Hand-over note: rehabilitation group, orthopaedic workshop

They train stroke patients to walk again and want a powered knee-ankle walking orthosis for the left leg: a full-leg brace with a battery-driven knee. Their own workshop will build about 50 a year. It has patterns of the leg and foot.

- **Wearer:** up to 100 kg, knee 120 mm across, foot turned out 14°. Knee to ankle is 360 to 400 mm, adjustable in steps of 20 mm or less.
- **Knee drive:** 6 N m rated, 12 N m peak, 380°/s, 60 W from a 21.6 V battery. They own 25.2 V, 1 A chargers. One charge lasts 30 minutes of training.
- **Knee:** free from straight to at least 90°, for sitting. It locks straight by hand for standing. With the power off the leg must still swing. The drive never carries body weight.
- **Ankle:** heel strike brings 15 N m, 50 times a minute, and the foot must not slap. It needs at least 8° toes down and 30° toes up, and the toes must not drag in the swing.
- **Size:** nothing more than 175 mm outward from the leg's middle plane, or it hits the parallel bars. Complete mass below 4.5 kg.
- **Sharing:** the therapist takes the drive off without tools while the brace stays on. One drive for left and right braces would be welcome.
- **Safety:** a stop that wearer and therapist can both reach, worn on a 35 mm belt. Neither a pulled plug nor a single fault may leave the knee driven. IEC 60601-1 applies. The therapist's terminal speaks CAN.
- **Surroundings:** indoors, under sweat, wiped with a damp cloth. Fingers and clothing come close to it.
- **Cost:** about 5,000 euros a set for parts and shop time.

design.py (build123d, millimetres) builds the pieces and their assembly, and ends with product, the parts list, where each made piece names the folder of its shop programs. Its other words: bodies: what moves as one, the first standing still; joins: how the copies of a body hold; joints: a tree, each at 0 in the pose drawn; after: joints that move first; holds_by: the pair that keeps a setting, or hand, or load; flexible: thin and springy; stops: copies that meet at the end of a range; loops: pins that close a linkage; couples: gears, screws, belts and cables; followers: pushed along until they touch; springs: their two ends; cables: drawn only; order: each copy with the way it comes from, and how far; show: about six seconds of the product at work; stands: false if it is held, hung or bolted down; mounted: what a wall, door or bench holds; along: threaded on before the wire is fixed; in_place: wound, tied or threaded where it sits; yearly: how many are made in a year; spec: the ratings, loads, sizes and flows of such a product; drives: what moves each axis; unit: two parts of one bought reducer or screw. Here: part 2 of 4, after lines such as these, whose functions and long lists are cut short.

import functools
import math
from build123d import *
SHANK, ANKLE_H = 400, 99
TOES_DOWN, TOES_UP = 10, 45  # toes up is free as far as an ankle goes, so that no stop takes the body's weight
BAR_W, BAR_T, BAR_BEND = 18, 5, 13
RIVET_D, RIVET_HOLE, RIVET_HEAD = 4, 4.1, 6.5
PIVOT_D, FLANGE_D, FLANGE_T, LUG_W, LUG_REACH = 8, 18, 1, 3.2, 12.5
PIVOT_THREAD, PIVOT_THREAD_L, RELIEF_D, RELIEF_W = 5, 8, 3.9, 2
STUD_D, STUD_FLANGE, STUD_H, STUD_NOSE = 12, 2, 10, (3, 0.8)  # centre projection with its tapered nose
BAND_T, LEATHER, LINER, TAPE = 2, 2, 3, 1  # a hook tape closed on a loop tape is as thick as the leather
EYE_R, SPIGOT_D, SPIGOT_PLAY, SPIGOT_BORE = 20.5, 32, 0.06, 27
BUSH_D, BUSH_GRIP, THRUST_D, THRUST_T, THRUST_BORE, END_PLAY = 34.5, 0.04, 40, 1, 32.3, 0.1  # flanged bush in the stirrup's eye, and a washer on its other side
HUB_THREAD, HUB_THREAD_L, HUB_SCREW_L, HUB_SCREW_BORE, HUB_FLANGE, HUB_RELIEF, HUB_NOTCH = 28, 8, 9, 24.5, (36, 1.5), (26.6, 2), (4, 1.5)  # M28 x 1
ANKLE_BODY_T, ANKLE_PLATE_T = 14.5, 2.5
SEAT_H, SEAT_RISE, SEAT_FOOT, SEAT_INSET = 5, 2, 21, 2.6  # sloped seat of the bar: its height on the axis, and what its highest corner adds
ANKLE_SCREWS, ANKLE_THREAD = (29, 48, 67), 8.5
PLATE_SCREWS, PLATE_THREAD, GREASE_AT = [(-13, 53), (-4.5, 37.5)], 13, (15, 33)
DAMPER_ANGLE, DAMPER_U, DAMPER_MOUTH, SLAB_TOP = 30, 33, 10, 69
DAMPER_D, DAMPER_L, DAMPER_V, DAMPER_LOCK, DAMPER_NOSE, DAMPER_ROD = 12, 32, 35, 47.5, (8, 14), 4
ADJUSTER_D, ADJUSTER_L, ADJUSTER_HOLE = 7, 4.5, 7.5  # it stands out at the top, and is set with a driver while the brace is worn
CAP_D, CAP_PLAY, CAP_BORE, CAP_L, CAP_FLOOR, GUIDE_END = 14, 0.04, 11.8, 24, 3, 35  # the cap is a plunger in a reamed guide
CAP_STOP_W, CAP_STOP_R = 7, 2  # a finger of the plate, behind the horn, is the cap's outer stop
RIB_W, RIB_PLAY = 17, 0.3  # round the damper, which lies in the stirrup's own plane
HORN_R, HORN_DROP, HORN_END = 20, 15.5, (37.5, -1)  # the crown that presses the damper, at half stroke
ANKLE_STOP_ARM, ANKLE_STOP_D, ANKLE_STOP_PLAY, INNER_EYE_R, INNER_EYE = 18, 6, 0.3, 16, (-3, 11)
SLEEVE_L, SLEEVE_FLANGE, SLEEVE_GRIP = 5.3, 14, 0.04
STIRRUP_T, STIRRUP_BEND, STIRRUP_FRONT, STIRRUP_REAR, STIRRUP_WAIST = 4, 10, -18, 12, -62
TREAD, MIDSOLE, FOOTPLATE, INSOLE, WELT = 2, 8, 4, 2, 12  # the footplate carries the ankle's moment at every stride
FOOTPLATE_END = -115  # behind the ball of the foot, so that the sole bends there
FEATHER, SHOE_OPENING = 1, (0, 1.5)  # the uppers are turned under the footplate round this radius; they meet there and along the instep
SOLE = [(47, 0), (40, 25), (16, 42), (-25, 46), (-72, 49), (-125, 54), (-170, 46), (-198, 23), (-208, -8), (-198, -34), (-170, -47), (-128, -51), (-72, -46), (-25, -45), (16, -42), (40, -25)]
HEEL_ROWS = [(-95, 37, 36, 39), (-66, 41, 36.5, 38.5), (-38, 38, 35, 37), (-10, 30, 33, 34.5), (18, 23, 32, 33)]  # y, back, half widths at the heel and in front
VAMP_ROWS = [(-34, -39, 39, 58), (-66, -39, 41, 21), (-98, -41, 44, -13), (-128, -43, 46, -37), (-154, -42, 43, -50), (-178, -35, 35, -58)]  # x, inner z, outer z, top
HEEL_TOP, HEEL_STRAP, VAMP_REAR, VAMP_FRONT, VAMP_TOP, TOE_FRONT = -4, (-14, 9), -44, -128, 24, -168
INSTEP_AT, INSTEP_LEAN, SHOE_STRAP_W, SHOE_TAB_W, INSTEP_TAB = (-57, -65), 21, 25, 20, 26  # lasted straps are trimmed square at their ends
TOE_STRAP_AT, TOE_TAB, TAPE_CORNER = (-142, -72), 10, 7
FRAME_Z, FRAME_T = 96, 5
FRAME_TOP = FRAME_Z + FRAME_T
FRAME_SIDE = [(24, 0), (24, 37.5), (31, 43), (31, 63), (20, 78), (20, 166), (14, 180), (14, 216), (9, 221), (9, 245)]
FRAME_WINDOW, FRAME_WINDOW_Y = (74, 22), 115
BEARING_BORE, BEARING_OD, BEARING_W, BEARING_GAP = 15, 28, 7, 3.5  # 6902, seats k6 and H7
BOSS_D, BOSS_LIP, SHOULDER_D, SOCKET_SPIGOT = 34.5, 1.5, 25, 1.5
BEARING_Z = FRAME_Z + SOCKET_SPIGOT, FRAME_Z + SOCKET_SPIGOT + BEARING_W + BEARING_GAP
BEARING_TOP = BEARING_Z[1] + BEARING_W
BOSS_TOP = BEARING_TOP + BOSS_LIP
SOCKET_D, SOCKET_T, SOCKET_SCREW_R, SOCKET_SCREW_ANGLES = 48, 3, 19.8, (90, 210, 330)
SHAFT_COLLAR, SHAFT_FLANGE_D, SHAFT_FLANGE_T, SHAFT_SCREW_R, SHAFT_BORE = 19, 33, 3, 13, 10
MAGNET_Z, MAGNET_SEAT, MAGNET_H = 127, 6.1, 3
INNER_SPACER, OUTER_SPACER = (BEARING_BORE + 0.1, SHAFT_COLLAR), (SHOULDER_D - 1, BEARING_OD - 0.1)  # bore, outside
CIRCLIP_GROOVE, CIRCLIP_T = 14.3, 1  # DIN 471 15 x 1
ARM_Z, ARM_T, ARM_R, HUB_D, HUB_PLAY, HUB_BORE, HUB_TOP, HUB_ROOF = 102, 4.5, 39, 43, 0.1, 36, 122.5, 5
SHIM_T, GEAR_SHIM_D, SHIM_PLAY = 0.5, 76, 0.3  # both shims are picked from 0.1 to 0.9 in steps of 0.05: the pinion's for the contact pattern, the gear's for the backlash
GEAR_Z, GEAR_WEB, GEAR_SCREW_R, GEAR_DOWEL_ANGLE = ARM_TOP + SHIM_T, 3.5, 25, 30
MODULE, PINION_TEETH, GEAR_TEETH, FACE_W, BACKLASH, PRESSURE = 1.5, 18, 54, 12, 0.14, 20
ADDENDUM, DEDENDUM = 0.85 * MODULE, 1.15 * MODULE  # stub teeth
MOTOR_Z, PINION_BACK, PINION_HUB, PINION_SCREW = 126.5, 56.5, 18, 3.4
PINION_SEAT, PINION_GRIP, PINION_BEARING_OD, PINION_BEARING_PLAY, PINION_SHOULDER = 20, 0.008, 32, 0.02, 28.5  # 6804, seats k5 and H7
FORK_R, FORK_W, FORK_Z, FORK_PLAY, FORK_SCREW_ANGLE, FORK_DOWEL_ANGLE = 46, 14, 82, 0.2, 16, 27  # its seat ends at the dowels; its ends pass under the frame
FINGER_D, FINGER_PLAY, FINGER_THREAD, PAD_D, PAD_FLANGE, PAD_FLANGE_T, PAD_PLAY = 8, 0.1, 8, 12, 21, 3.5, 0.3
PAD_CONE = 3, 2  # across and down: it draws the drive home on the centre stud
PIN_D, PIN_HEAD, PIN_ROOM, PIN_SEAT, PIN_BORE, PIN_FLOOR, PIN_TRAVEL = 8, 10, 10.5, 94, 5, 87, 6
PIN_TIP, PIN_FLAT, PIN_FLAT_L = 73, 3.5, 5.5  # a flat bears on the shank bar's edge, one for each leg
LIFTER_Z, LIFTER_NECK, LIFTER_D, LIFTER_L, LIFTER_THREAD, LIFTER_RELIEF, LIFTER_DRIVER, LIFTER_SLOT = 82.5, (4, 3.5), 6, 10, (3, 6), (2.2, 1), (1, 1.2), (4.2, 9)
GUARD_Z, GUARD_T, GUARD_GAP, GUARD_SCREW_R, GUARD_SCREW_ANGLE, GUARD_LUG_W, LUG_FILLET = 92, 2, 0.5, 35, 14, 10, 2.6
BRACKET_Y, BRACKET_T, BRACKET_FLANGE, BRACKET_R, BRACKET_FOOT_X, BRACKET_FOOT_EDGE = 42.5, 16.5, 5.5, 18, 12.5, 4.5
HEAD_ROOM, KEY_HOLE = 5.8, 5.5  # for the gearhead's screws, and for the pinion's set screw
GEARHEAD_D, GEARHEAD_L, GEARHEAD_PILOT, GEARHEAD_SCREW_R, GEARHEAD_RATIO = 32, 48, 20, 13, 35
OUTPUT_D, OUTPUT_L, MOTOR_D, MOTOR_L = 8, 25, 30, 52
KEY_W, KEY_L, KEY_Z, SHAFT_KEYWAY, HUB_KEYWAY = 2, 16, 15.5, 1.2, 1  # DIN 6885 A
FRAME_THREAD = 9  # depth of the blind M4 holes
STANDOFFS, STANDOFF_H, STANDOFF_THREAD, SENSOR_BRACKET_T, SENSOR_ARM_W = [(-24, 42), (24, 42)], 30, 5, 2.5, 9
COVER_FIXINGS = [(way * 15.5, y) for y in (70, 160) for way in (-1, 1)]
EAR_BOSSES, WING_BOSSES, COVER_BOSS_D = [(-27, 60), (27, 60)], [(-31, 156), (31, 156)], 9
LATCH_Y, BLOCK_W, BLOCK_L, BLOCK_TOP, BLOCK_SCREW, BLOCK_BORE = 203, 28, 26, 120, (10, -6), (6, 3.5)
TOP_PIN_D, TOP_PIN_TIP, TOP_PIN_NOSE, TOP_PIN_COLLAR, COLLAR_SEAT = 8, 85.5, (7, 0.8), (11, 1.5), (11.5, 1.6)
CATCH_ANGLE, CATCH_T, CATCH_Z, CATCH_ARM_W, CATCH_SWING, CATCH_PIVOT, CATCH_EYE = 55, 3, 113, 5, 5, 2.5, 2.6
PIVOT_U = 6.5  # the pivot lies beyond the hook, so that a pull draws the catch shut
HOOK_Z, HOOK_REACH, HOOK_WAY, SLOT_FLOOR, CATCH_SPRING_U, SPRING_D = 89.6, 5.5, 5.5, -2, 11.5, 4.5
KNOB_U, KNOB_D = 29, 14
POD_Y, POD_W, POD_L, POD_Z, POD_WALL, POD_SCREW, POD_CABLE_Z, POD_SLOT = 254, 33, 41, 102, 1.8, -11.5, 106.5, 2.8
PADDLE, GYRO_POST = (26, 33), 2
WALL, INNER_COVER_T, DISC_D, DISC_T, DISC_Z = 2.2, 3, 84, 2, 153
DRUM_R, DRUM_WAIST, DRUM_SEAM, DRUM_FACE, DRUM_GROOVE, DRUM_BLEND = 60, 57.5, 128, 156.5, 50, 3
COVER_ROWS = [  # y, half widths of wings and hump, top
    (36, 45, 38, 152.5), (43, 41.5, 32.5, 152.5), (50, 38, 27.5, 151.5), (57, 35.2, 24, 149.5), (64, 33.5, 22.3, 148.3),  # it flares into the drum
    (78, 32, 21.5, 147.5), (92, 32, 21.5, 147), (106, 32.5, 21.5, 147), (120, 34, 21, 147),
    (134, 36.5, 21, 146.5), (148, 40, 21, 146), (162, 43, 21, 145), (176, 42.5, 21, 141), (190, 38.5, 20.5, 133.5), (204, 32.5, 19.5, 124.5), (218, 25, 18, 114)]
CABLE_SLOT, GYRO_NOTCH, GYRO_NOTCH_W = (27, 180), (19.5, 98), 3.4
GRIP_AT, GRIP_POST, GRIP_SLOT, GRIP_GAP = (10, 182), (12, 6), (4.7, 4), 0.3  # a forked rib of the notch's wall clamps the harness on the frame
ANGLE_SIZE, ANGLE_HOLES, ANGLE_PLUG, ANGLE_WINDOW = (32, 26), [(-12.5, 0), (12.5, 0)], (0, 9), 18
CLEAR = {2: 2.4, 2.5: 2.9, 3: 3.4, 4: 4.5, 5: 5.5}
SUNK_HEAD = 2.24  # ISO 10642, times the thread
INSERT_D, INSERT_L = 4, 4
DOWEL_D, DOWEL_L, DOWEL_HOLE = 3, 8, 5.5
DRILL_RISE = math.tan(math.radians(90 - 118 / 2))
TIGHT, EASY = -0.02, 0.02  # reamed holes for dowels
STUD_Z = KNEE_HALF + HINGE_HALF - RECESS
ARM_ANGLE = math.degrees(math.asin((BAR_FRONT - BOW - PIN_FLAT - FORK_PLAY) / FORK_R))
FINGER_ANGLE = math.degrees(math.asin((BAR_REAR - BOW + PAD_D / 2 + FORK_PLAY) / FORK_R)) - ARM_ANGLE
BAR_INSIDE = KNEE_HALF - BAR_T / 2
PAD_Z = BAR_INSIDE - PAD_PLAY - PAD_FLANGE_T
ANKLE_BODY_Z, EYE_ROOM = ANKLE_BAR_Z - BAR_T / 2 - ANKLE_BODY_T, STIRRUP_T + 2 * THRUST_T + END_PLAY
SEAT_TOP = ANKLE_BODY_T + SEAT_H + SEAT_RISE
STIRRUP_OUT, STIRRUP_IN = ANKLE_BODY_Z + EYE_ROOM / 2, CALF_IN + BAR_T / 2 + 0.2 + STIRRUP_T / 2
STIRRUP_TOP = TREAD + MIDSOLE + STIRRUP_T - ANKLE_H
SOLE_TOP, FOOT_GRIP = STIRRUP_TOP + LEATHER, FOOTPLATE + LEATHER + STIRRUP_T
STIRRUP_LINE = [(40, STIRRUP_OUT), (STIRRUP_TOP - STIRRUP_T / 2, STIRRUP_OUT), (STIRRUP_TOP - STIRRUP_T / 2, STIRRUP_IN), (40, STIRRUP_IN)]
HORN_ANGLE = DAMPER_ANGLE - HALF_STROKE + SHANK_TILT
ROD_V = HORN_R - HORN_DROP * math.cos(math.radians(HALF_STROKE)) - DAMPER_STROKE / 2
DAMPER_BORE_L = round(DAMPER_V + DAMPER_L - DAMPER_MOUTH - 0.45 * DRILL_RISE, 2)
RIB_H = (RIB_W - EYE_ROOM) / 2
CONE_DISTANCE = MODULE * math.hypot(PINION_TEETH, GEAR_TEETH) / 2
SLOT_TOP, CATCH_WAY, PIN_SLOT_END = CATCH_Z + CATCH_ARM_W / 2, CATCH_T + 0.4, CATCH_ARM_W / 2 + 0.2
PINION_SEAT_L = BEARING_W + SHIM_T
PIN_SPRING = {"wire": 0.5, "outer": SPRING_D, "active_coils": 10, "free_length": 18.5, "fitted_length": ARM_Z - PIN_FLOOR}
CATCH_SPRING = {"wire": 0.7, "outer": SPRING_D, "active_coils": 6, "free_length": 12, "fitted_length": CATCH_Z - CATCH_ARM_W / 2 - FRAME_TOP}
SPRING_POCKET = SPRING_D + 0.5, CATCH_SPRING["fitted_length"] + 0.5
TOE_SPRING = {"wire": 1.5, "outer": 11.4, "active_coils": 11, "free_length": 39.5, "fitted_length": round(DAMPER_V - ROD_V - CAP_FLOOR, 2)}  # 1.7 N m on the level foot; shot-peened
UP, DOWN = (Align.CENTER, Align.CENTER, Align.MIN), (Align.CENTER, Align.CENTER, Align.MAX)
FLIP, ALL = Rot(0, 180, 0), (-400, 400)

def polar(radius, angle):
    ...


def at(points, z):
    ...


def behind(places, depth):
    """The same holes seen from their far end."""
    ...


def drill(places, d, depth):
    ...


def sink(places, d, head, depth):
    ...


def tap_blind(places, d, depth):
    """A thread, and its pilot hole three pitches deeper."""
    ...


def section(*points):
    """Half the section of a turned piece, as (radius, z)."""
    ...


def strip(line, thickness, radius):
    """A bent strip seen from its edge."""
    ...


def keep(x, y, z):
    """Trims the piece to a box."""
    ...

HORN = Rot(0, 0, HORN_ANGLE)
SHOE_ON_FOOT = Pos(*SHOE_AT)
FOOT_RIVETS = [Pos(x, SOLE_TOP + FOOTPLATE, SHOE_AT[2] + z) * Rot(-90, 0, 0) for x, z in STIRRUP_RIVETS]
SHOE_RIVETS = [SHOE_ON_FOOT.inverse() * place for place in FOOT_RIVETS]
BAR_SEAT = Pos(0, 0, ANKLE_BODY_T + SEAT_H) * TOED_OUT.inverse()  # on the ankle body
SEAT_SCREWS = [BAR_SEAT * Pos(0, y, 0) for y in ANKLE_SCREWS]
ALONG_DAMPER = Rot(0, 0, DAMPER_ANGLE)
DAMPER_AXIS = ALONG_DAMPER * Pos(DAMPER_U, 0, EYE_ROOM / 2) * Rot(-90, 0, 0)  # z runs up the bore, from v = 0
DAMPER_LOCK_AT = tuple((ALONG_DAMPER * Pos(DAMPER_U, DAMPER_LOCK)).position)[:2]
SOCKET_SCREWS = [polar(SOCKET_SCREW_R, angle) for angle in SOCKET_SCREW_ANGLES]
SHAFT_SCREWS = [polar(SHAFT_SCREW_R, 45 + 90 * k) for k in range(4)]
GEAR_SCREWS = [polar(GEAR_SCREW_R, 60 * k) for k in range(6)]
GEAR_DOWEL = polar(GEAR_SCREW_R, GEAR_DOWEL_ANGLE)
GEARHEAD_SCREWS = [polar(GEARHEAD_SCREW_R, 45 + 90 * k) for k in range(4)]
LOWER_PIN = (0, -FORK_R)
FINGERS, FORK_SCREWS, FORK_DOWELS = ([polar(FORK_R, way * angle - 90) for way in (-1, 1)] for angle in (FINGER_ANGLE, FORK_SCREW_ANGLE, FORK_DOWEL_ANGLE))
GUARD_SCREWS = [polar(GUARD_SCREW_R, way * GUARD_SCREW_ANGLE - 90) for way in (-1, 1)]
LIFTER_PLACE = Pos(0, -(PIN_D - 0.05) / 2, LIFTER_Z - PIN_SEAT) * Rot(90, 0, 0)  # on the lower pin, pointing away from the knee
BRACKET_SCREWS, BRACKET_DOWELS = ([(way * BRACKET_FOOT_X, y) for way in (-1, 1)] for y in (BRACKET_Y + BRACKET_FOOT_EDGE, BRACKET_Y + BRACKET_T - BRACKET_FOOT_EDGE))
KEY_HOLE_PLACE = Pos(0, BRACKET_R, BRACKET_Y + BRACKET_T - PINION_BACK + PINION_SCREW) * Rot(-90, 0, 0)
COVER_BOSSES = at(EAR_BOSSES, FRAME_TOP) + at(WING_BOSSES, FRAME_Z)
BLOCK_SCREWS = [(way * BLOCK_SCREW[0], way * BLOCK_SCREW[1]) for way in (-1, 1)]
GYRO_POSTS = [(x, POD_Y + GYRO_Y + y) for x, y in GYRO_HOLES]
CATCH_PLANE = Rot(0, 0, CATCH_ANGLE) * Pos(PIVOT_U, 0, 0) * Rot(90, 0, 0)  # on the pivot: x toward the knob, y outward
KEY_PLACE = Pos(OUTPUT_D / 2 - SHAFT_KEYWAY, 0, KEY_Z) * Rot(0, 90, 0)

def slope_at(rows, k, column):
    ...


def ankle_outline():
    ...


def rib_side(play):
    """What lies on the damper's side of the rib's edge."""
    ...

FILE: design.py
def stirrup_room():
    """Where the stirrup's eye and horn swing, round the spigot."""
    with BuildSketch() as room:
        Circle(EYE_R + 0.5)
        with Locations(ALONG_DAMPER * Pos(0, DAMPER_MOUTH)):
            Rectangle(100, 50, align=(Align.CENTER, Align.MAX))
        Circle((SPIGOT_D - SPIGOT_PLAY) / 2, mode=Mode.SUBTRACT)
    return room.sketch


def bar_seat():
    with BuildSketch() as seat:
        add(ankle_outline())
        offset(amount=-SEAT_INSET)
        with Locations((0, SEAT_FOOT)):
            Rectangle(BAR_W, 100, align=(Align.CENTER, Align.MIN), mode=Mode.INTERSECT)
    return seat.sketch


def make_ankle_body():
    """The bar's seat slopes, and turns the ankle's axis out with the foot."""
    with BuildPart() as body:
        extrude(ankle_outline(), ANKLE_BODY_T)
        chamfer(body.edges().group_by(Axis.Z)[-1], 0.8)
        extrude(Pos(0, 0, ANKLE_BODY_T) * bar_seat(), SEAT_TOP - ANKLE_BODY_T)
        with Locations(BAR_SEAT):
            Box(BAR_W + 2, 200, 10, align=UP, mode=Mode.SUBTRACT)
        extrude(stirrup_room(), EYE_ROOM, mode=Mode.SUBTRACT)
        extrude(ankle_outline() & rib_side(0), -RIB_H)
        sink([Pos(0, 0, ANKLE_BODY_T)], SPIGOT_BORE, SPIGOT_BORE + 1.6, ANKLE_BODY_T)
        drill([Pos()], HUB_THREAD, HUB_THREAD_L)
        tap_blind(SEAT_SCREWS, 5, ANKLE_THREAD)
        drill(at(PLATE_SCREWS[:1], 0), 3, ANKLE_BODY_T)
        tap_blind(at(PLATE_SCREWS[1:], 0), 3, PLATE_THREAD)
        for d, length in ((DAMPER_D, DAMPER_BORE_L), (CAP_D, GUIDE_END - DAMPER_MOUTH)):
            with Locations(DAMPER_AXIS * Pos(0, 0, DAMPER_MOUTH + length)):  # the damper's shoulder seats in the drill's cone
                Cylinder(d / 2, length, align=DOWN, mode=Mode.SUBTRACT)
                Cone(d / 2, 0, d / 2 * DRILL_RISE, align=UP, mode=Mode.SUBTRACT)
        drill([DAMPER_AXIS * Pos(0, 0, SLAB_TOP)], ADJUSTER_HOLE, DAMPER_L)
        drill(at([DAMPER_LOCK_AT, GREASE_AT], SEAT_TOP), 3, SEAT_TOP - EYE_ROOM)
    return body.part


def make_ankle_plate():
    """Its finger reaches under the rod cap, and keeps it in its guide when the horn swings away. It goes on with the toes held down."""
    finger = ALONG_DAMPER * Pos(0, ROD_V - CAP_STOP_W / 2)
    with BuildPart() as plate:
        with BuildSketch() as outline:
            add(ankle_outline())
            add(rib_side(RIB_PLAY), mode=Mode.SUBTRACT)
            with Locations(finger):
                RectangleRounded(DAMPER_U + CAP_STOP_R, CAP_STOP_W, CAP_STOP_R, align=(Align.MIN, Align.CENTER))
            fillet(outline.vertices().sort_by_distance((finger * Pos(EYE_R, 0)).position)[:2], CAP_STOP_R)
        extrude(amount=ANKLE_PLATE_T)
        Hole((HUB_THREAD + 0.3) / 2)
        sink(behind(at(PLATE_SCREWS, 0), 0), CLEAR[3], SUNK_HEAD * 3, ANKLE_PLATE_T)
    return plate.part


def ankle_hub_section():
    (flange, thick), (relief, wide), r, bore = HUB_FLANGE, HUB_RELIEF, HUB_THREAD / 2, HUB_SCREW_BORE / 2
    return section((bore, -thick), (flange / 2, -thick), (flange / 2, 0), (relief / 2, 0), (relief / 2, wide), (r, wide),
                   (r, HUB_SCREW_L - 0.6), (r - 0.6, HUB_SCREW_L), (bore, HUB_SCREW_L))


def make_ankle_hub():
    """A hollow screw that clamps the plate on the spigot's end. A flat key drives it by its notches, through the body's bore."""
    with BuildPart() as hub:
        revolve(ankle_hub_section(), Axis.Z)
        with Locations((0, 0, HUB_SCREW_L)):
            Box(HUB_THREAD + 2, *HUB_NOTCH, align=DOWN, mode=Mode.SUBTRACT)
    return hub.part


def make_ankle_bush():
    """Its origin is the face of its flange that lies on the stirrup. The press closes its bore to size."""
    r, bore, end = (BUSH_D + BUSH_GRIP) / 2, (SPIGOT_D + BUSH_GRIP / 2) / 2, STIRRUP_T - END_PLAY
    with BuildPart() as bush:
        revolve(section((bore, -THRUST_T), (THRUST_D / 2, -THRUST_T), (THRUST_D / 2, 0), (r, 0), (r, end - 0.3), (r - 0.3, end), (bore, end)), Axis.Z)
    return bush.part


def make_thrust_washer():
    with BuildPart() as washer:
        Cylinder(THRUST_D / 2, THRUST_T, align=UP)
        Hole(THRUST_BORE / 2)
    return washer.part


def make_ankle_sleeve():
    journal, seat, back = (PIVOT_D - 0.05) / 2, (PIVOT_D + SLEEVE_GRIP) / 2, -STIRRUP_T - FLANGE_T
    with BuildPart() as sleeve:
        revolve(section((0, SLEEVE_L), (journal - 0.3, SLEEVE_L), (journal, SLEEVE_L - 0.3), (journal, 0), (seat, -0.3), (seat, -STIRRUP_T),
                        (SLEEVE_FLANGE / 2, -STIRRUP_T), (SLEEVE_FLANGE / 2, back), (0, back)), Axis.Z)
        Hole(PIVOT_THREAD / 2)
    return sleeve.part


def make_rod_cap():
    """A plunger: its guide takes the horn's side thrust, and the damper's rod only stands on its floor, inside the toe spring."""
    with BuildPart() as cap:
        Cylinder((CAP_D - CAP_PLAY) / 2, CAP_L, align=UP)
        chamfer(cap.edges().group_by(Axis.Z)[-1], 0.4)
        drill([Pos(0, 0, CAP_L)], CAP_BORE, CAP_L - CAP_FLOOR)
    return cap.part


def make_stirrup(eye=BUSH_D, stock=0):
    """Its blank has a smaller eye, and stock on the horn's crown."""
    with BuildPart() as stirrup:
        with Locations((STIRRUP_FRONT, STIRRUP_WAIST)):  # under the footplate
            Box(STIRRUP_REAR - STIRRUP_FRONT, 40, 160, align=(Align.MIN, Align.MAX, Align.CENTER))
        with BuildSketch() as outer:  # outer upright, with the horn and the eye
            with Locations(HORN * Pos(DAMPER_U, -HORN_DROP)):
                Circle(HORN_R + stock)
            with Locations(HORN * Pos(*HORN_END)):
                Rectangle(HORN_END[0], HORN_R, align=(Align.MAX, Align.MIN), mode=Mode.INTERSECT)
            Polygon((-20, -4), (-15, -38), (STIRRUP_FRONT, STIRRUP_WAIST), (STIRRUP_REAR, STIRRUP_WAIST), (10.5, -41), (26, -8),
                    *[tuple((HORN * Pos(u, HORN_END[1])).position)[:2] for u in (HORN_END[0], 0)], align=None)
            Circle(EYE_R)
            fillet(outer.vertices().sort_by_distance(polar(EYE_R, HORN_ANGLE))[0], 2)
        extrude(amount=80)
        with BuildSketch():  # inner upright
            x, y = INNER_EYE
            Polygon((x - INNER_EYE_R, y), (STIRRUP_FRONT, STIRRUP_WAIST), (STIRRUP_REAR, STIRRUP_WAIST), (x + INNER_EYE_R, y), align=None)
            with Locations(INNER_EYE):
                Circle(INNER_EYE_R)
        extrude(amount=-80)
        extrude(strip(STIRRUP_LINE, STIRRUP_T, STIRRUP_BEND), 60, both=True, mode=Mode.INTERSECT)
        drill([Pos(0, 0, STIRRUP_OUT)], eye, STIRRUP_T)
        drill([Pos(0, 0, STIRRUP_IN)], PIVOT_D, STIRRUP_T)
        spare = math.degrees(ANKLE_STOP_PLAY / ANKLE_STOP_ARM)
        with BuildSketch(Plane.XY.offset(STIRRUP_IN)):  # the stop pin's way
            SlotArc(CenterArc((0, 0), ANKLE_STOP_ARM, 90 - TOES_DOWN + spare, TOES_DOWN + TOES_UP - 2 * spare), ANKLE_STOP_D + 2 * ANKLE_STOP_PLAY)
        extrude(amount=STIRRUP_T, both=True, mode=Mode.SUBTRACT)
        sink(behind(FOOT_RIVETS, FOOT_GRIP), RIVET_HOLE, RIVET_HEAD, STIRRUP_T)
    return stirrup.part


# ---------------------------------------------------------------- Shoe

def sole_layer(y, thickness, inset=0, front=None):
    with BuildSketch(Plane.XZ.offset(-y)) as outline:
        with BuildLine():
            Spline(*SOLE, periodic=True)
        make_face()
        if inset:
            offset(amount=-inset)
        if front:
            split(bisect_by=Plane.YZ.offset(front))
            fillet(outline.vertices().group_by(Axis.X)[0], 6)
    extrude(outline.sketch, thickness, dir=(0, 1, 0))


def make_tread():
    with BuildPart() as tread:
        sole_layer(-ANKLE_H, TREAD)
    return tread.part


def make_midsole():
    with BuildPart() as midsole:
        sole_layer(TREAD - ANKLE_H, MIDSOLE)
    return midsole.part


def beside_stirrup(edge, way):
    """Trims a layer of the sole to what lies between this edge of the stirrup and the toes (way -1) or the heel (1)."""
    with Locations(SHOE_ON_FOOT.inverse() * Pos(edge + (150 + 0.5) * way, 0, 0)):
        Box(300, 300, 300, mode=Mode.INTERSECT)


def make_fore_filler():
    with BuildPart() as filler:
        sole_layer(STIRRUP_TOP - STIRRUP_T, STIRRUP_T)
        beside_stirrup(STIRRUP_FRONT, -1)
    return filler.part


def make_heel_filler():
    with BuildPart() as filler:
        sole_layer(STIRRUP_TOP - STIRRUP_T, STIRRUP_T)
        beside_stirrup(STIRRUP_REAR, 1)
    return filler.part


def make_packing():
    """It lies under the forepart, in front of the toe flaps."""
    with BuildPart() as packing:
        sole_layer(STIRRUP_TOP, LEATHER, WELT)
        keep((-300, TOE_FRONT - 1), ALL, ALL)
    return packing.part


def make_footplate():
    with BuildPart() as plate:
        sole_layer(SOLE_TOP, FOOTPLATE, WELT, FOOTPLATE_END)
        sink(SHOE_RIVETS, RIVET_HOLE, RIVET_HEAD, FOOTPLATE)
    return plate.part


def make_forepart():
    """Sole leather in front of the footplate: it bends with the toes."""
    with BuildPart() as forepart:
        sole_layer(SOLE_TOP, FOOTPLATE, WELT)
        keep((-300, FOOTPLATE_END - 0.5), ALL, ALL)
    return forepart.part


def make_insole():
    with BuildPart() as insole:
        sole_layer(SOLE_TOP + FOOTPLATE, INSOLE, WELT)
    return insole.part


@functools.cache
def heel_last(out):
    """The heel, so far outside the leather's inner face."""
    with BuildPart() as last:
        for k, (y, back, half, front) in enumerate(HEEL_ROWS):
            crown = out * math.hypot(1, slope_at(HEEL_ROWS, k, 1))
            side = [(VAMP_REAR - 16 + out, front + out), (back - 48 + 0.1 * out, half + out), (back - 14 + 0.65 * crown, 0.78 * half + 0.76 * out)]
            with BuildSketch(Plane.XZ.offset(-y)):
                with BuildLine():
                    curve = Spline(*side, (back + crown, 0), *[(x, -z) for x, z in reversed(side)])
                    Line(curve @ 1, curve @ 0)
                make_face()
        loft()
    return last.part


@functools.cache
def vamp_last(out):
    """The instep and the toes, so far outside the leather's inner face."""
    with BuildPart() as last:
        for k, (x, inner, outer, top) in enumerate(VAMP_ROWS):
            half = (outer - inner) / 2 + out * math.hypot(1, slope_at(VAMP_ROWS, k, 2))
            base = SOLE_TOP - 6
            high = top - base + out * math.hypot(1, slope_at(VAMP_ROWS, k, 3))
            arch = [(half * math.copysign(abs(c) ** 0.85, c), base + high * abs(s) ** 0.85) for c, s in (polar(1, 22.5 * step) for step in range(9))]
            with BuildSketch(Plane((x, 0, (inner + outer) / 2), x_dir=(0, 0, -1), z_dir=(1, 0, 0))):
                with BuildLine():
                    curve = Spline(*arch, tangents=((0, 1), (0, -1)), tangent_scalars=(1, 1))
                    Line(curve @ 1, curve @ 0)
                make_face()
        loft()
    return last.part


@functools.cache
def soled(last, out):
    """The last with a flat bottom, on which the footplate lies."""
    with BuildPart() as shape:
        add(last(out))
        keep(ALL, (SOLE_TOP - out, 200), ALL)
        fillet(shape.faces().sort_by(Axis.Y)[0].edges().filter_by(GeomType.LINE, reverse=True), FEATHER + out)
    return shape.part


def upper(last, x, top, z=ALL):
    """A piece of the shoe's upper, turned under the footplate and glued to it there."""
    add(soled(last, LEATHER))
    keep(x, (-ANKLE_H, top), z)
    add(soled(last, 0), mode=Mode.SUBTRACT)


def make_heel_cup():
    """Its seat is riveted in between footplate and stirrup."""
    with BuildPart() as cup:
        upper(heel_last, (VAMP_REAR, 100), HEEL_TOP)
        drill(SHOE_RIVETS, RIVET_HOLE, FOOT_GRIP)
    return cup.part


def make_heel_strap():
    with BuildPart() as strap:
        add(heel_last(2 * LEATHER))
        keep((VAMP_REAR, 100), HEEL_STRAP, ALL)
        add(heel_last(LEATHER), mode=Mode.SUBTRACT)
    return strap.part


OUTER_SIDE, INNER_SIDE = (SHOE_OPENING[1], 100), (-100, SHOE_OPENING[0])


def make_outer_vamp():
    with BuildPart() as vamp:
        upper(vamp_last, (VAMP_FRONT, VAMP_REAR), VAMP_TOP, OUTER_SIDE)
    return vamp.part


def make_inner_vamp():
    with BuildPart() as vamp:
        upper(vamp_last, (VAMP_FRONT, VAMP_REAR), VAMP_TOP, INNER_SIDE)
    return vamp.part


def make_outer_toe_flap():
    with BuildPart() as flap:
        upper(vamp_last, (TOE_FRONT, VAMP_FRONT - 1), VAMP_TOP, OUTER_SIDE)
    return flap.part


def make_inner_toe_flap():
    with BuildPart() as flap:
        upper(vamp_last, (TOE_FRONT, VAMP_FRONT - 1), VAMP_TOP, INNER_SIDE)
    return flap.part


INSTEP_STRAP = Pos(*INSTEP_AT) * Rot(0, 0, INSTEP_LEAN)
TOE_STRAP = Pos(*TOE_STRAP_AT)


def shoe_strap(place, out, thickness, width, start, side=ALL):
    add(place.inverse() * vamp_last(out + thickness))
    keep((-width / 2, width / 2), (start, 200), side)
    add(place.inverse() * vamp_last(out), mode=Mode.SUBTRACT)


def make_instep_strap():
    with BuildPart() as strap:
        shoe_strap(INSTEP_STRAP, LEATHER, LEATHER, SHOE_STRAP_W, 0, INNER_SIDE)
    return strap.part


def make_instep_tab():
    with BuildPart() as tab:
        shoe_strap(INSTEP_STRAP, 2 * LEATHER, LEATHER, SHOE_TAB_W, INSTEP_TAB)
    return tab.part


def make_toe_strap():
    with BuildPart() as strap:
        shoe_strap(TOE_STRAP, LEATHER, LEATHER, SHOE_STRAP_W, 0, INNER_SIDE)
    return strap.part


def make_toe_tab():
    with BuildPart() as tab:
        shoe_strap(TOE_STRAP, 2 * LEATHER, LEATHER, SHOE_TAB_W, TOE_TAB)
    return tab.part


def make_shoe_loop(place):
    with BuildPart() as tape:
        add(place.inverse() * vamp_last(LEATHER + TAPE))
        with BuildSketch(Plane.XY.offset(OUTER_SIDE[0])):
            RectangleRounded(SHOE_STRAP_W, 200, TAPE_CORNER, align=(Align.CENTER, Align.MIN))
        extrude(amount=OUTER_SIDE[1], mode=Mode.INTERSECT)
        add(place.inverse() * vamp_last(LEATHER), mode=Mode.SUBTRACT)
    return tape.part


def make_shoe_hook(place, start):
    with BuildPart() as tape:
        shoe_strap(place, LEATHER + TAPE, TAPE, SHOE_TAB_W, start, OUTER_SIDE)
    return tape.part


# ---------------------------------------------------------------- Drive: frames and pivot

def make_upper_frame():
    with BuildPart() as frame:
        with BuildSketch() as outline:
            Polygon(*FRAME_SIDE, *[(-x, y) for x, y in reversed(FRAME_SIDE)], align=None)
            Circle(FRAME_SIDE[0][0])
            with Locations((0, POD_Y)):
                RectangleRounded(*PADDLE, PADDLE[0] / 2 - 0.5)
            fillet(outline.vertices().filter_by(lambda v: 10 < v.Y < POD_Y - 8), 4.5)
            with Locations((0, FRAME_WINDOW_Y)):
                SlotOverall(*FRAME_WINDOW, rotation=90, mode=Mode.SUBTRACT)
        extrude(amount=FRAME_T)
        Cylinder(BOSS_D / 2, BOSS_TOP - FRAME_Z, align=UP)
        Hole(SHOULDER_D / 2)
        sink([FLIP], BEARING_OD, BEARING_OD + 1, BEARING_TOP - FRAME_Z)
        drill(at(SOCKET_SCREWS + STANDOFFS + COVER_FIXINGS + [(x, LATCH_Y + y) for x, y in BLOCK_SCREWS], 0), 3, FRAME_T)
        drill(at(GYRO_POSTS, 0), 2, FRAME_T)
        drill(at(BRACKET_DOWELS, 0), DOWEL_D + TIGHT, FRAME_T)
        sink(behind(at(BRACKET_SCREWS, 0), 0), CLEAR[4], SUNK_HEAD * 4, FRAME_T)
        drill(at(EAR_BOSSES, 0), CLEAR[3], FRAME_T)
        sink([Pos(0, POD_Y + POD_SCREW, 0) * FLIP], CLEAR[3], SUNK_HEAD * 3, FRAME_T)
        with BuildSketch(Plane.XY.shift_origin((0, LATCH_Y))):  # pilot of the top pin, with a way for the hook
            Circle(TOP_PIN_D / 2)
            SlotCenterPoint(polar(HOOK_WAY / 2, CATCH_ANGLE), polar(HOOK_WAY, CATCH_ANGLE), CATCH_WAY)
        extrude(amount=FRAME_T, mode=Mode.SUBTRACT)
    return frame.part


def make_centre_socket():
    mouth, r = STUD_Z + STUD_FLANGE - FRAME_Z, STUD_D / 2
    with BuildPart() as socket:
        revolve(section((r + 0.8, mouth), (r + 3.5, mouth), (15, -7), (15, -SOCKET_T), (SOCKET_D / 2, -SOCKET_T), (SOCKET_D / 2, 0),
                        (BEARING_OD / 2 - 0.02, 0), (BEARING_OD / 2 - 0.02, SOCKET_SPIGOT - 0.3), (BEARING_OD / 2 - 0.32, SOCKET_SPIGOT),
                        (SHOULDER_D / 2 - 0.5, SOCKET_SPIGOT), (SHOULDER_D / 2 - 0.5, -3), (r, -3), (r, mouth + 0.8)), Axis.Z)
        sink(behind(at(SOCKET_SCREWS, 0), SOCKET_T), CLEAR[3], SUNK_HEAD * 3, SOCKET_T)
    return socket.part


def make_pivot_shaft():
    """Stainless, so that it leaves the magnet's field alone. Its origin is the flange's underside."""
    seat, collar, groove = (BEARING_BORE + 0.012) / 2, (SHAFT_COLLAR - 0.03) / 2, CIRCLIP_GROOVE / 2
    shoulder, clip, top = BEARING_TOP - HUB_TOP, BEARING_Z[0] - HUB_TOP, MAGNET_Z + MAGNET_H - HUB_TOP
    with BuildPart() as shaft:
        revolve(section((0, clip - 2.8), (seat - 0.5, clip - 2.8), (seat, clip - 2.3), (seat, clip - CIRCLIP_T - 0.1), (groove, clip - CIRCLIP_T - 0.1), (groove, clip),
                        (seat, clip), (seat, shoulder), (collar - 0.4, shoulder), (collar, shoulder + 0.4), (collar, 0), (SHAFT_FLANGE_D / 2, 0),
                        (SHAFT_FLANGE_D / 2, SHAFT_FLANGE_T), (5, SHAFT_FLANGE_T), (5, top), (0, top)), Axis.Z)
        drill([Pos(0, 0, top)], MAGNET_SEAT, MAGNET_H)
        drill([Pos(0, 0, clip - 2.8) * FLIP], SHAFT_BORE, 2.8 - clip)
        drill(at(SHAFT_SCREWS, 0), CLEAR[3], SHAFT_FLANGE_T)
    return shaft.part


def make_inner_spacer():
    with BuildPart() as spacer:
        Cylinder(INNER_SPACER[1] / 2, BEARING_GAP, align=UP)
        sink([Pos(0, 0, BEARING_GAP)], INNER_SPACER[0], INNER_SPACER[0] + 0.6, BEARING_GAP)
    return spacer.part


def make_outer_spacer():
    with BuildPart() as spacer:
        Cylinder(OUTER_SPACER[1] / 2, BEARING_GAP, align=UP)
        chamfer(spacer.edges().group_by(Axis.Z)[-1], 0.3)
        Hole(OUTER_SPACER[0] / 2)
    return spacer.part

def fork_outline(reach):
    with BuildSketch() as outline:
        SlotArc(CenterArc((0, 0), FORK_R, -90 - reach, 2 * reach), FORK_W)
    return outline.sketch


def fork_seat():
    """What lies against the lower frame, with the lug that carries the guard."""
    with BuildSketch() as seat:
        add(fork_outline(FORK_DOWEL_ANGLE))
        SlotArc(CenterArc((0, 0), GUARD_SCREW_R, -90 - GUARD_SCREW_ANGLE, 2 * GUARD_SCREW_ANGLE), GUARD_LUG_W)
        fillet(seat.vertices().filter_by(lambda v: abs(v.X) < FORK_R / 3 and abs(math.hypot(v.X, v.Y) - FORK_R + FORK_W / 2) < 0.01), LUG_FILLET)
    return seat.sketch


def make_lower_frame():
    with BuildPart() as arm:
        with BuildSketch() as outline:
            Circle(ARM_R + 0.5)
            add(fork_outline(FORK_DOWEL_ANGLE))
            fillet(outline.vertices().filter_by(lambda v: abs(math.hypot(v.X, v.Y) - ARM_R - 0.5) < 0.01 and v.Y < -1), 4.5)
        extrude(amount=ARM_T)
        Cylinder((HUB_D - HUB_PLAY) / 2, HUB_TOP - ARM_Z, align=UP)
        chamfer(arm.edges().group_by(Axis.Z)[-1], 0.5)
        sink([FLIP], HUB_BORE, HUB_BORE + 1, HUB_TOP - HUB_ROOF - ARM_Z)
        sink([Pos(0, 0, HUB_TOP - ARM_Z)], SHAFT_COLLAR, SHAFT_COLLAR + 1, HUB_ROOF)
        drill(at(SHAFT_SCREWS, HUB_TOP - ARM_Z), 3, HUB_ROOF)
        drill(at(GEAR_SCREWS, 0), 3, ARM_T)
        drill(at([GEAR_DOWEL] + FORK_DOWELS, 0), DOWEL_D + TIGHT, ARM_T)
        sink(at(FORK_SCREWS, ARM_T), CLEAR[4], SUNK_HEAD * 4, ARM_T)
    return arm.part


def make_catch_fork():
    """Its origin is the face that lies against the lower frame."""
    with BuildPart() as fork:
        extrude(fork_seat(), GUARD_Z + GUARD_T - ARM_Z)
        extrude(Pos(0, 0, FORK_Z - ARM_Z) * fork_outline(FINGER_ANGLE), GUARD_Z + GUARD_T - FORK_Z)
        with Locations(*at(FINGERS, FORK_Z - ARM_Z)):
            Cylinder((FINGER_D - FINGER_PLAY) / 2, FORK_Z - BAR_INSIDE, align=DOWN)
        chamfer(fork.edges().group_by(Axis.Z)[0], 0.5)
        drill([Pos(*LOWER_PIN)], PIN_D, ARM_Z - FORK_Z)
        drill([Pos(*LOWER_PIN)], PIN_ROOM, ARM_Z - PIN_SEAT)
        tap_blind(at(FORK_SCREWS, 0), 4, FRAME_THREAD)
        tap_blind(behind(at(FINGERS, BAR_INSIDE - ARM_Z), 0), 4, FINGER_THREAD)
        drill(at(FORK_DOWELS, 0), DOWEL_D + EASY, DOWEL_HOLE)
        drill(at(GUARD_SCREWS, 0), 3, ARM_Z - GUARD_Z)
        with Locations((*LOWER_PIN, FORK_Z - ARM_Z)):
            Box(LIFTER_SLOT[0], FORK_W, LIFTER_SLOT[1], align=(Align.CENTER, Align.MAX, Align.MIN), mode=Mode.SUBTRACT)
    return fork.part


def make_fork_guard():
    """It turns with the fork and closes the drum toward the leg, so that no slot opens and shuts."""
    with BuildPart() as guard:
        with BuildSketch():
            Circle(DRUM_R - GUARD_GAP)
            Circle(SOCKET_D / 2 + GUARD_GAP, mode=Mode.SUBTRACT)
            SlotArc(CenterArc((0, 0), FORK_R, -90 - FINGER_ANGLE, 2 * FINGER_ANGLE), FORK_W + GUARD_GAP, mode=Mode.SUBTRACT)
        extrude(amount=GUARD_T)
        drill(at(GUARD_SCREWS, 0), CLEAR[3], GUARD_T)
    return guard.part


def make_finger_pad():
    """Its flange hooks behind the shank bar and keeps the drive on the centre stud."""
    top = FORK_Z - 0.3 - PAD_Z
    with BuildPart() as pad:
        Cylinder(PAD_FLANGE / 2, PAD_FLANGE_T, align=UP)
        chamfer(pad.edges().filter_by(GeomType.CIRCLE).sort_by(Axis.Z)[-1], *PAD_CONE, reference=pad.faces().sort_by(Axis.Z)[-1])
        chamfer(pad.edges().group_by(Axis.Z)[0], 0.6)
        Cylinder(PAD_D / 2, top, align=UP)
        drill([Pos(0, 0, top)], FINGER_D, top + PAD_Z - BAR_INSIDE)
        sink([FLIP], CLEAR[4], SUNK_HEAD * 4, top)
    return pad.part


def lower_pin_section():
    r, tip, top = (PIN_D - 0.05) / 2, PIN_TIP - PIN_SEAT, ARM_Z - PIN_TRAVEL - PIN_SEAT
    return section((0, tip), (r - 0.8, tip), (r, tip + 0.8), (r, 0), (PIN_HEAD / 2, 0), (PIN_HEAD / 2, top), (0, top))


def make_lower_pin():
    with BuildPart() as pin:
        revolve(lower_pin_section(), Axis.Z)
        drill([Pos(0, 0, ARM_Z - PIN_TRAVEL - PIN_SEAT)], PIN_BORE, ARM_Z - PIN_TRAVEL - PIN_FLOOR)
        with Locations(*[Rot(0, 0, angle) * Pos(PIN_FLAT, 0, PIN_TIP - PIN_SEAT) for angle in (-ARM_ANGLE, 180 + ARM_ANGLE)]):
            Box(PIN_D, PIN_D, PIN_FLAT_L, align=(Align.MIN, Align.CENTER, Align.MIN), mode=Mode.SUBTRACT)
        drill([LIFTER_PLACE], LIFTER_THREAD[0], PIN_D)
    return pin.part


def pin_lifter_section():
    (thread, long), (relief, wide), (neck, high), head = LIFTER_THREAD, LIFTER_RELIEF, LIFTER_NECK, LIFTER_D / 2
    return section((0, -long), (thread / 2 - 0.3, -long), (thread / 2, 0.3 - long), (thread / 2, -wide), (relief / 2, -wide), (relief / 2, 0), (neck / 2, 0), (neck / 2, high),
                   (head, high), (head, LIFTER_L - 0.6), (head - 0.6, LIFTER_L), (0, LIFTER_L))


def make_pin_lifter():
    """A fingertip under the drum's rim draws the lower pin off the shank bar with it. It also keeps the pin's flats in line."""
    with BuildPart() as lifter:
        revolve(pin_lifter_section(), Axis.Z)
        with Locations((0, 0, LIFTER_L)):
            Box(LIFTER_D, *LIFTER_DRIVER, align=DOWN, mode=Mode.SUBTRACT)
    return lifter.part


def coil(spring):
    Cylinder(spring["outer"] / 2, spring["fitted_length"], align=UP)
    Hole(spring["outer"] / 2 - spring["wire"])


def make_pin_spring():
    with BuildPart() as spring:
        coil(PIN_SPRING)
    return spring.part


def make_catch_spring():
    with BuildPart() as spring:
        coil(CATCH_SPRING)
    return spring.part


def make_toe_spring():
    with BuildPart() as spring:
        coil(TOE_SPRING)
    return spring.part


# ---------------------------------------------------------------- Drive: bevel pair and motor

def cone_angle(teeth):
    return math.asin(teeth * MODULE / 2 / CONE_DISTANCE)


def on_cone(teeth, along, height):
    """(radius, z below the apex) of a point so far along the pitch cone, so far above it at the teeth's large end."""
    angle, share = cone_angle(teeth), along / CONE_DISTANCE
    return share * (CONE_DISTANCE * math.sin(angle) + height * math.cos(angle)), share * (height * math.sin(angle) - CONE_DISTANCE * math.cos(angle))


def gap_half_width(teeth, height):
    """Half a tooth gap at its large end, so far above the pitch cone: the involute on the back cone."""
    pitch = CONE_DISTANCE * math.tan(cone_angle(teeth))
    base = pitch * math.cos(math.radians(PRESSURE))
    involute = lambda r: math.tan(a := math.acos(min(base / r, 1))) - a
    return (pitch + height) * ((math.pi * MODULE + BACKLASH) / 4 / pitch + involute(pitch + height) - involute(pitch))


def gap_outline(teeth):
    """One side of a gap from its floor upward, as (half width, height): a round root, then the flank."""
    start, floor = -ADDENDUM, -DEDENDUM
    half = gap_half_width(teeth, start) + 0.02
    return (0, floor), (half, start), [(gap_half_width(teeth, h * MODULE), h * MODULE) for h in (-0.45, 0, 0.6, 1.2)]


def tooth_gap(teeth):
    """The gap that lies toward +X, with the cone's apex at the origin."""
    floor, foot, flank = gap_outline(teeth)
    angle = cone_angle(teeth)
    way = Vector(math.sin(angle), 0, -math.cos(angle))
    with BuildPart() as gap:
        for along in (CONE_DISTANCE - FACE_W - 1.5, CONE_DISTANCE + 1.5):
            side = [Vector(*p) * (along / CONE_DISTANCE) for p in (floor, foot, *flank)]
            other = [Vector(-p.X, p.Y) for p in side]
            with BuildSketch(Plane(way * along, x_dir=(0, 1, 0), z_dir=way)):
                with BuildLine():
                    ThreePointArc(other[1], side[0], side[1])
                    Spline(*side[1:])
                    Line(side[-1], other[-1])
                    Spline(*reversed(other[1:]))
                make_face()
        loft(ruled=True)
    return gap.part


def tooth_blank(teeth):
    """Corners of the toothed rim, from under the large end over the tips to under the small end."""
    small = CONE_DISTANCE - FACE_W
    return [on_cone(teeth, CONE_DISTANCE, -2 * MODULE), on_cone(teeth, CONE_DISTANCE, ADDENDUM), on_cone(teeth, small, ADDENDUM), on_cone(teeth, small, -2 * MODULE)]


def gear_section(bore=HUB_D):
    rim, back, r = tooth_blank(GEAR_TEETH), GEAR_Z - MOTOR_Z, bore / 2
    mouth = HUB_D / 2 + 0.5
    with BuildSketch(Plane.XZ) as half:
        Polygon((mouth, back), (rim[0][0], back), *rim, (rim[3][0], back + GEAR_WEB), (r, back + GEAR_WEB), (r, back + mouth - r), align=None)
        fillet(half.vertices().sort_by_distance((rim[3][0], back + GEAR_WEB))[0], 0.6)
    return half.sketch


def pinion_section(journal=PINION_SEAT + PINION_GRIP):
    """Behind the teeth: a collar, the bearing's seat, and the hub with the set screw."""
    rim, r, hub, seat = tooth_blank(PINION_TEETH), OUTPUT_D / 2, PINION_HUB / 2, journal / 2
    collar, end = on_cone(PINION_TEETH, CONE_DISTANCE, -1.4 * MODULE), -BRACKET_Y - BEARING_W
    return section((r + 0.4, -PINION_BACK), (hub - 0.4, -PINION_BACK), (hub, 0.4 - PINION_BACK), (hub, end), (seat - 0.4, end), (seat, end + 0.4), (seat, -BRACKET_Y),
                   (collar[0], -BRACKET_Y), collar, *rim[1:], (r, rim[3][1]), (r, 0.4 - PINION_BACK))


def make_bevel_gear():
    with BuildPart() as gear:
        revolve(gear_section(), Axis.Z)
        with PolarLocations(0, GEAR_TEETH):
            add(tooth_gap(GEAR_TEETH), mode=Mode.SUBTRACT)
        drill(at(GEAR_SCREWS, GEAR_Z - MOTOR_Z), CLEAR[3], GEAR_WEB)
        drill(at([GEAR_DOWEL], GEAR_Z - MOTOR_Z), DOWEL_D + EASY, GEAR_WEB)
    return gear.part


def make_gear_shim():
    with BuildPart() as shim:
        Cylinder(GEAR_SHIM_D / 2, SHIM_T, align=UP)
        Hole((HUB_D + SHIM_PLAY) / 2)
        drill(at(GEAR_SCREWS + [GEAR_DOWEL], 0), CLEAR[3], SHIM_T)
    return shim.part


def make_pinion_shim():
    """It lies behind the outer ring of the pinion's bearing, and is picked before that ring is bonded."""
    with BuildPart() as shim:
        Cylinder((PINION_BEARING_OD - SHIM_PLAY) / 2, SHIM_T, align=UP)
        Hole(PINION_SHOULDER / 2)
    return shim.part


SET_SCREW_PLACE = Pos(0, PINION_HUB / 2, PINION_SCREW - PINION_BACK) * Rot(-90, 0, 0)


def make_bevel_pinion():
    with BuildPart() as pinion:
        revolve(pinion_section(), Axis.Z)
        with PolarLocations(0, PINION_TEETH):
            add(tooth_gap(PINION_TEETH), mode=Mode.SUBTRACT)
        with Locations(SET_SCREW_PLACE):
            Cylinder(4 / 2, PINION_HUB / 2, align=DOWN, mode=Mode.SUBTRACT)
        Box(OUTPUT_D / 2 + HUB_KEYWAY, KEY_W, PINION_BACK, align=(Align.MIN, Align.CENTER, Align.MAX), mode=Mode.SUBTRACT)
    return pinion.part


def bracket_foot(points):
    return [Pos(x, FRAME_TOP - MOTOR_Z, BRACKET_Y + BRACKET_T - y) * Rot(90, 0, 0) for x, y in points]


def make_motor_bracket():
    """It carries the gearhead and, close behind the teeth, the pinion's own bearing. Its origin is on the motor's axis, in the gearhead's face."""
    mouth = Pos(0, 0, BRACKET_T)
    with BuildPart() as bracket:
        with BuildSketch():
            Circle(BRACKET_R)
            Rectangle(2 * BRACKET_R, MOTOR_Z - FRAME_TOP, align=(Align.CENTER, Align.MAX))
        extrude(amount=BRACKET_T)
        sink([FLIP], GEARHEAD_PILOT, GEARHEAD_PILOT + 1, BRACKET_T)
        sink([mouth], PINION_BEARING_OD + PINION_BEARING_PLAY, PINION_BEARING_OD + 1, PINION_SEAT_L)
        drill([mouth], PINION_SHOULDER, BRACKET_T - BRACKET_FLANGE)
        drill(at(GEARHEAD_SCREWS, BRACKET_T - PINION_SEAT_L), HEAD_ROOM, BRACKET_T - BRACKET_FLANGE - PINION_SEAT_L)
        drill(at(GEARHEAD_SCREWS, 0), CLEAR[3], BRACKET_FLANGE)
        drill([KEY_HOLE_PLACE], KEY_HOLE, BRACKET_R)
        tap_blind(bracket_foot(BRACKET_SCREWS), 4, FRAME_THREAD)
        drill(bracket_foot(BRACKET_DOWELS), DOWEL_D + EASY, DOWEL_HOLE)
    return bracket.part


def make_gearhead():
    with BuildPart() as case:
        Cylinder(GEARHEAD_D / 2, GEARHEAD_L, align=DOWN)
        Cylinder((GEARHEAD_PILOT - 0.03) / 2, 2, align=UP)
        chamfer(case.edges().group_by(Axis.Z)[-1], 0.4)
        with Locations((0, 0, -12)):
            Cylinder(13.5, GEARHEAD_L - 15, align=DOWN, mode=Mode.SUBTRACT)  # ring gear
        Hole(OUTPUT_D / 2 + 0.02)
        drill(at(GEARHEAD_SCREWS, 0), 3, 6)
    return case.part


def make_gearhead_output():
    with BuildPart() as output:
        Cylinder((OUTPUT_D - 0.015) / 2, OUTPUT_L, align=UP)
        chamfer(output.edges().group_by(Axis.Z)[-1], 0.5)
        Cylinder((OUTPUT_D - 0.015) / 2, 13, align=DOWN)
        with Locations((0, 0, -12.1)):
            Cylinder(13, GEARHEAD_L - 15.2, align=DOWN)  # two planet stages on their carriers
        drill([Pos(0, 0, 3 - GEARHEAD_L)], 7, 10)
        with BuildSketch(Plane(KEY_PLACE)):
            SlotOverall(KEY_L, KEY_W)
        extrude(amount=KEY_W, mode=Mode.SUBTRACT)
    return output.part


def make_motor_stator():
    with BuildPart() as stator:
        Cylinder(MOTOR_D / 2, MOTOR_L, align=DOWN)
        chamfer(stator.edges().group_by(Axis.Z)[0], 1)
        with Locations((0, 0, -6)):
            Cylinder(8, MOTOR_L - 16, align=DOWN, mode=Mode.SUBTRACT)  # air gap; the Hall sensors lie behind it
        drill([Pos()], 4.04, MOTOR_L - 4)
    return stator.part


def make_motor_rotor():
    with BuildPart() as rotor:
        Cylinder(4 / 2, MOTOR_L - 5, align=DOWN)
        with Locations((0, 0, -6.1)):
            Cylinder(7.6, MOTOR_L - 16.2, align=DOWN)  # magnets
        Cylinder(4 / 2, 4, align=UP)
        with Locations((0, 0, 4)):
            Cylinder(3.2, 8, align=UP)  # sun gear
    return rotor.part


def make_sensor_bracket():
    (x, y), half = STANDOFFS[1], SENSOR_ARM_W / 2
    side = [(16, -12), (x + half, 14), (x + half, y + half), (x - half, y + half), (x - half, 20)]
    with BuildPart() as bracket:
        with BuildSketch() as outline:
            Polygon(*side, *[(-u, v) for u, v in reversed(side)], align=None)
            fillet(outline.vertices(), 4)
            Circle(ANGLE_WINDOW / 2, mode=Mode.SUBTRACT)
        extrude(amount=SENSOR_BRACKET_T)
        drill(at(STANDOFFS, 0), CLEAR[3], SENSOR_BRACKET_T)
        drill(at(ANGLE_HOLES, 0), 2.5, SENSOR_BRACKET_T)
    return bracket.part


# ---------------------------------------------------------------- Drive: top latch

def make_latch_block():
    height = BLOCK_TOP - FRAME_TOP
    with BuildPart() as block:
        with BuildSketch():
            RectangleRounded(BLOCK_W, BLOCK_L, 3)
        extrude(amount=height)
        chamfer(block.edges().group_by(Axis.Z)[-1], 0.5)
        Hole(TOP_PIN_D / 2)
        drill([FLIP], *COLLAR_SEAT)
        with Locations(Rot(0, 0, CATCH_ANGLE)):
            Box(BLOCK_W, CATCH_WAY, SLOT_TOP - FRAME_TOP, align=(Align.MIN, Align.CENTER, Align.MIN), mode=Mode.SUBTRACT)
            with Locations((CATCH_SPRING_U, 0, 0)):
                Cylinder(SPRING_POCKET[0] / 2, SPRING_POCKET[1], align=UP, mode=Mode.SUBTRACT)
        with Locations(*at(BLOCK_SCREWS, height)):
            CounterBoreHole(CLEAR[3] / 2, BLOCK_BORE[0] / 2, BLOCK_BORE[1])
        drill([Pos(0, 0, CATCH_Z - FRAME_TOP) * CATCH_PLANE], CATCH_PIVOT + TIGHT, 30)
    return block.part


def top_pin_section():
    r, tip, top = (TOP_PIN_D - 0.04) / 2, TOP_PIN_TIP - CATCH_Z, BLOCK_TOP - CATCH_Z
    collar, under, over = TOP_PIN_COLLAR[0] / 2, FRAME_TOP - CATCH_Z, FRAME_TOP + TOP_PIN_COLLAR[1] - CATCH_Z
    return section((0, tip), (r - TOP_PIN_NOSE[1], tip), (r, tip + TOP_PIN_NOSE[0]), (r, under), (collar, under), (collar, over), (r, over), (r, top - 0.6), (r - 0.6, top), (0, top))


def make_top_pin():
    """Its collar is shut in between frame and block. Its origin is level with the catch's pivot; the catch lies along X."""
    with BuildPart() as pin:
        revolve(top_pin_section(), Axis.Z)
        with BuildSketch(Plane.YZ.offset(SLOT_FLOOR)):  # the pin's back stays whole, and carries the drive's torque
            with Locations((0, PIN_SLOT_END + CATCH_WAY / 2 - 25)):
                SlotOverall(50, CATCH_WAY, rotation=90)
        extrude(amount=TOP_PIN_D, mode=Mode.SUBTRACT)
    return pin.part


def make_catch():
    half, hook, tip = CATCH_ARM_W / 2, HOOK_Z - CATCH_Z, TOP_PIN_TIP + 0.3 - CATCH_Z
    swing = math.radians(CATCH_SWING)
    heel = PIVOT_U + (SLOT_FLOOR - PIVOT_U - tip * math.sin(swing)) / math.cos(swing)  # it meets the slot's floor as the hook comes clear
    outline = [(SLOT_FLOOR + 0.6, half - 1), (heel, tip), (2.6, tip), (HOOK_REACH, hook - 0.6), (HOOK_REACH, hook), (3.4, hook), (3.4, -half),
               (KNOB_U + 2, -half), (KNOB_U + 2, half), (PIVOT_U + 3, half)]  # from the top pin's axis
    with BuildPart() as catch:
        with BuildSketch() as side:
            Polygon(*[(u - PIVOT_U, y) for u, y in outline], align=None)
            fillet(side.vertices().filter_by(lambda v: v.X < 0 and abs(v.Y + half) < 0.01), 0.8)
        extrude(amount=CATCH_T / 2, both=True)
        Hole(CATCH_EYE / 2)
    return catch.part


def make_release_knob():
    with BuildPart() as knob:
        Sphere(KNOB_D / 2)
        with Locations((2.2, 0, 0)):
            Box(KNOB_D, CATCH_ARM_W + 0.3, CATCH_T + 0.3, align=(Align.MAX, Align.CENTER, Align.CENTER), mode=Mode.SUBTRACT)
    return knob.part


# ---------------------------------------------------------------- Covers

def drum(wall):
    """The round housing; with a wall, the room in it."""
    base = FRAME_Z - 1 - wall
    with BuildSketch(Plane.XZ) as half:
        with BuildLine():
            if wall:
                FilletPolyline((DRUM_R - wall, base), (DRUM_WAIST - wall - 1.2, DRUM_SEAM), (DRUM_WAIST - wall - 1.2, DISC_Z - wall), (0, DISC_Z - wall), radius=5)
                Polyline((0, DISC_Z - wall), (0, base), (DRUM_R - wall, base))
            else:
                Polyline((DISC_D / 2 + 0.2, DISC_Z + DISC_T), (DISC_D / 2 + 0.2, DISC_Z), (0, DISC_Z), (0, base), (DRUM_R, base), (DRUM_R - 0.5, DRUM_SEAM - 14))
                TangentArc((DRUM_R - 0.5, DRUM_SEAM - 14), (DRUM_WAIST - 0.8, DRUM_SEAM), tangent=(-0.03, 1))
                Polyline((DRUM_WAIST - 0.8, DRUM_SEAM), (DRUM_WAIST, DRUM_SEAM + 1.5), (DRUM_WAIST - 0.5, DRUM_FACE - 9))
                TangentArc((DRUM_WAIST - 0.5, DRUM_FACE - 9), (DRUM_GROOVE, DRUM_FACE - 2.5), tangent=(-0.03, 1))
                ThreePointArc((DRUM_GROOVE, DRUM_FACE - 2.5), (DRUM_GROOVE - 4, DRUM_FACE), (DISC_D / 2 + 0.2, DISC_Z + DISC_T))
        make_face()
    return half.sketch


@functools.cache
def thigh_cover(wall):
    """The hump over the motor with its two wings; with a wall, the room in it."""
    with BuildPart() as cover:
        for k, (y, wing, hump, top) in enumerate(COVER_ROWS):
            wing -= wall * math.hypot(1, slope_at(COVER_ROWS, k, 1))
            high = top - FRAME_Z - wall * math.hypot(1, slope_at(COVER_ROWS, k, 3))
            hump -= wall
            side = [(wing, 0.1), (0.9 * wing + 0.1 * hump, 0.3), (0.27 * wing + 0.73 * hump, 0.5), (hump - 0.5, 0.72), (0.68 * hump, 0.92)]
            side = [(x, FRAME_Z + share * high) for x, share in side]
            with BuildSketch(Plane.XZ.offset(wall * (k == len(COVER_ROWS) - 1) - y)):
                with BuildLine():
                    curve = Spline(*side, (0, FRAME_Z + high), *[(-x, z) for x, z in reversed(side)], tangents=((0, 1), (0, -1)), tangent_scalars=(1, 1))
                    Polyline(curve @ 1, (-wing, FRAME_Z - 2 - wall), (wing, FRAME_Z - 2 - wall), curve @ 0)
                make_face()
        loft()
    return cover.part


def notch(wall):
    """Where the cover stands back from the latch block."""
    with BuildSketch(Plane.XY.offset(FRAME_Z - 5)) as outline:
        with Locations((0, LATCH_Y + 20 - BLOCK_L / 2)):
            RectangleRounded(BLOCK_W + 1 + 2 * wall, 41 + 2 * wall, 3.5 + wall)
    return outline.sketch


@functools.cache
def cover_skin():
    with BuildPart() as skin:
        revolve(drum(0), Axis.Z)
        add(thigh_cover(0))
        split(bisect_by=Plane.XY.offset(FRAME_Z))
        hump = skin.faces().filter_by(GeomType.BSPLINE).sort_by(SortBy.AREA)[-1]
        fillet(hump.edges().filter_by(lambda e: e.center().Y < DRUM_R), DRUM_BLEND)
    return skin.part


def make_outer_cover():
    with BuildPart() as room:
        revolve(drum(WALL), Axis.Z)
        add(thigh_cover(WALL))
        extrude(notch(WALL), 60, mode=Mode.SUBTRACT)
        with Locations(*COVER_BOSSES):
            Cylinder(COVER_BOSS_D / 2, 70, align=UP, mode=Mode.SUBTRACT)
        with BuildSketch(Plane.YZ.offset(GRIP_AT[0])):  # forked rib that clamps the harness
            with Locations((GRIP_AT[1], FRAME_TOP + GRIP_GAP)):
                Rectangle(GRIP_POST[0], 50, align=(Align.CENTER, Align.MIN))
            with Locations((GRIP_AT[1], FRAME_TOP)):
                SlotOverall(2 * GRIP_SLOT[1], GRIP_SLOT[0], rotation=90, mode=Mode.SUBTRACT)
        extrude(amount=GRIP_POST[1] / 2, both=True, mode=Mode.SUBTRACT)
        with Locations((0, LATCH_Y, FRAME_Z - 5)):
            Box(BLOCK_W + 1, 50, FRAME_T + 5.3, align=UP)  # the frame passes under the notch's wall
    with BuildPart() as cover:
        add(cover_skin())
        add(room.part, mode=Mode.SUBTRACT)
        extrude(notch(0), 60, mode=Mode.SUBTRACT)
        with BuildSketch(Plane.XZ.offset(-COVER_ROWS[-1][0])):  # lets the gyro's lead in
            with Locations((GYRO_NOTCH[0], GYRO_NOTCH[1] - 5)):
                SlotCenterToCenter(10, GYRO_NOTCH_W, rotation=90)
        extrude(amount=2 * WALL, mode=Mode.SUBTRACT)
        drill(COVER_BOSSES, INSERT_D, INSERT_L + 2)
    return cover.part
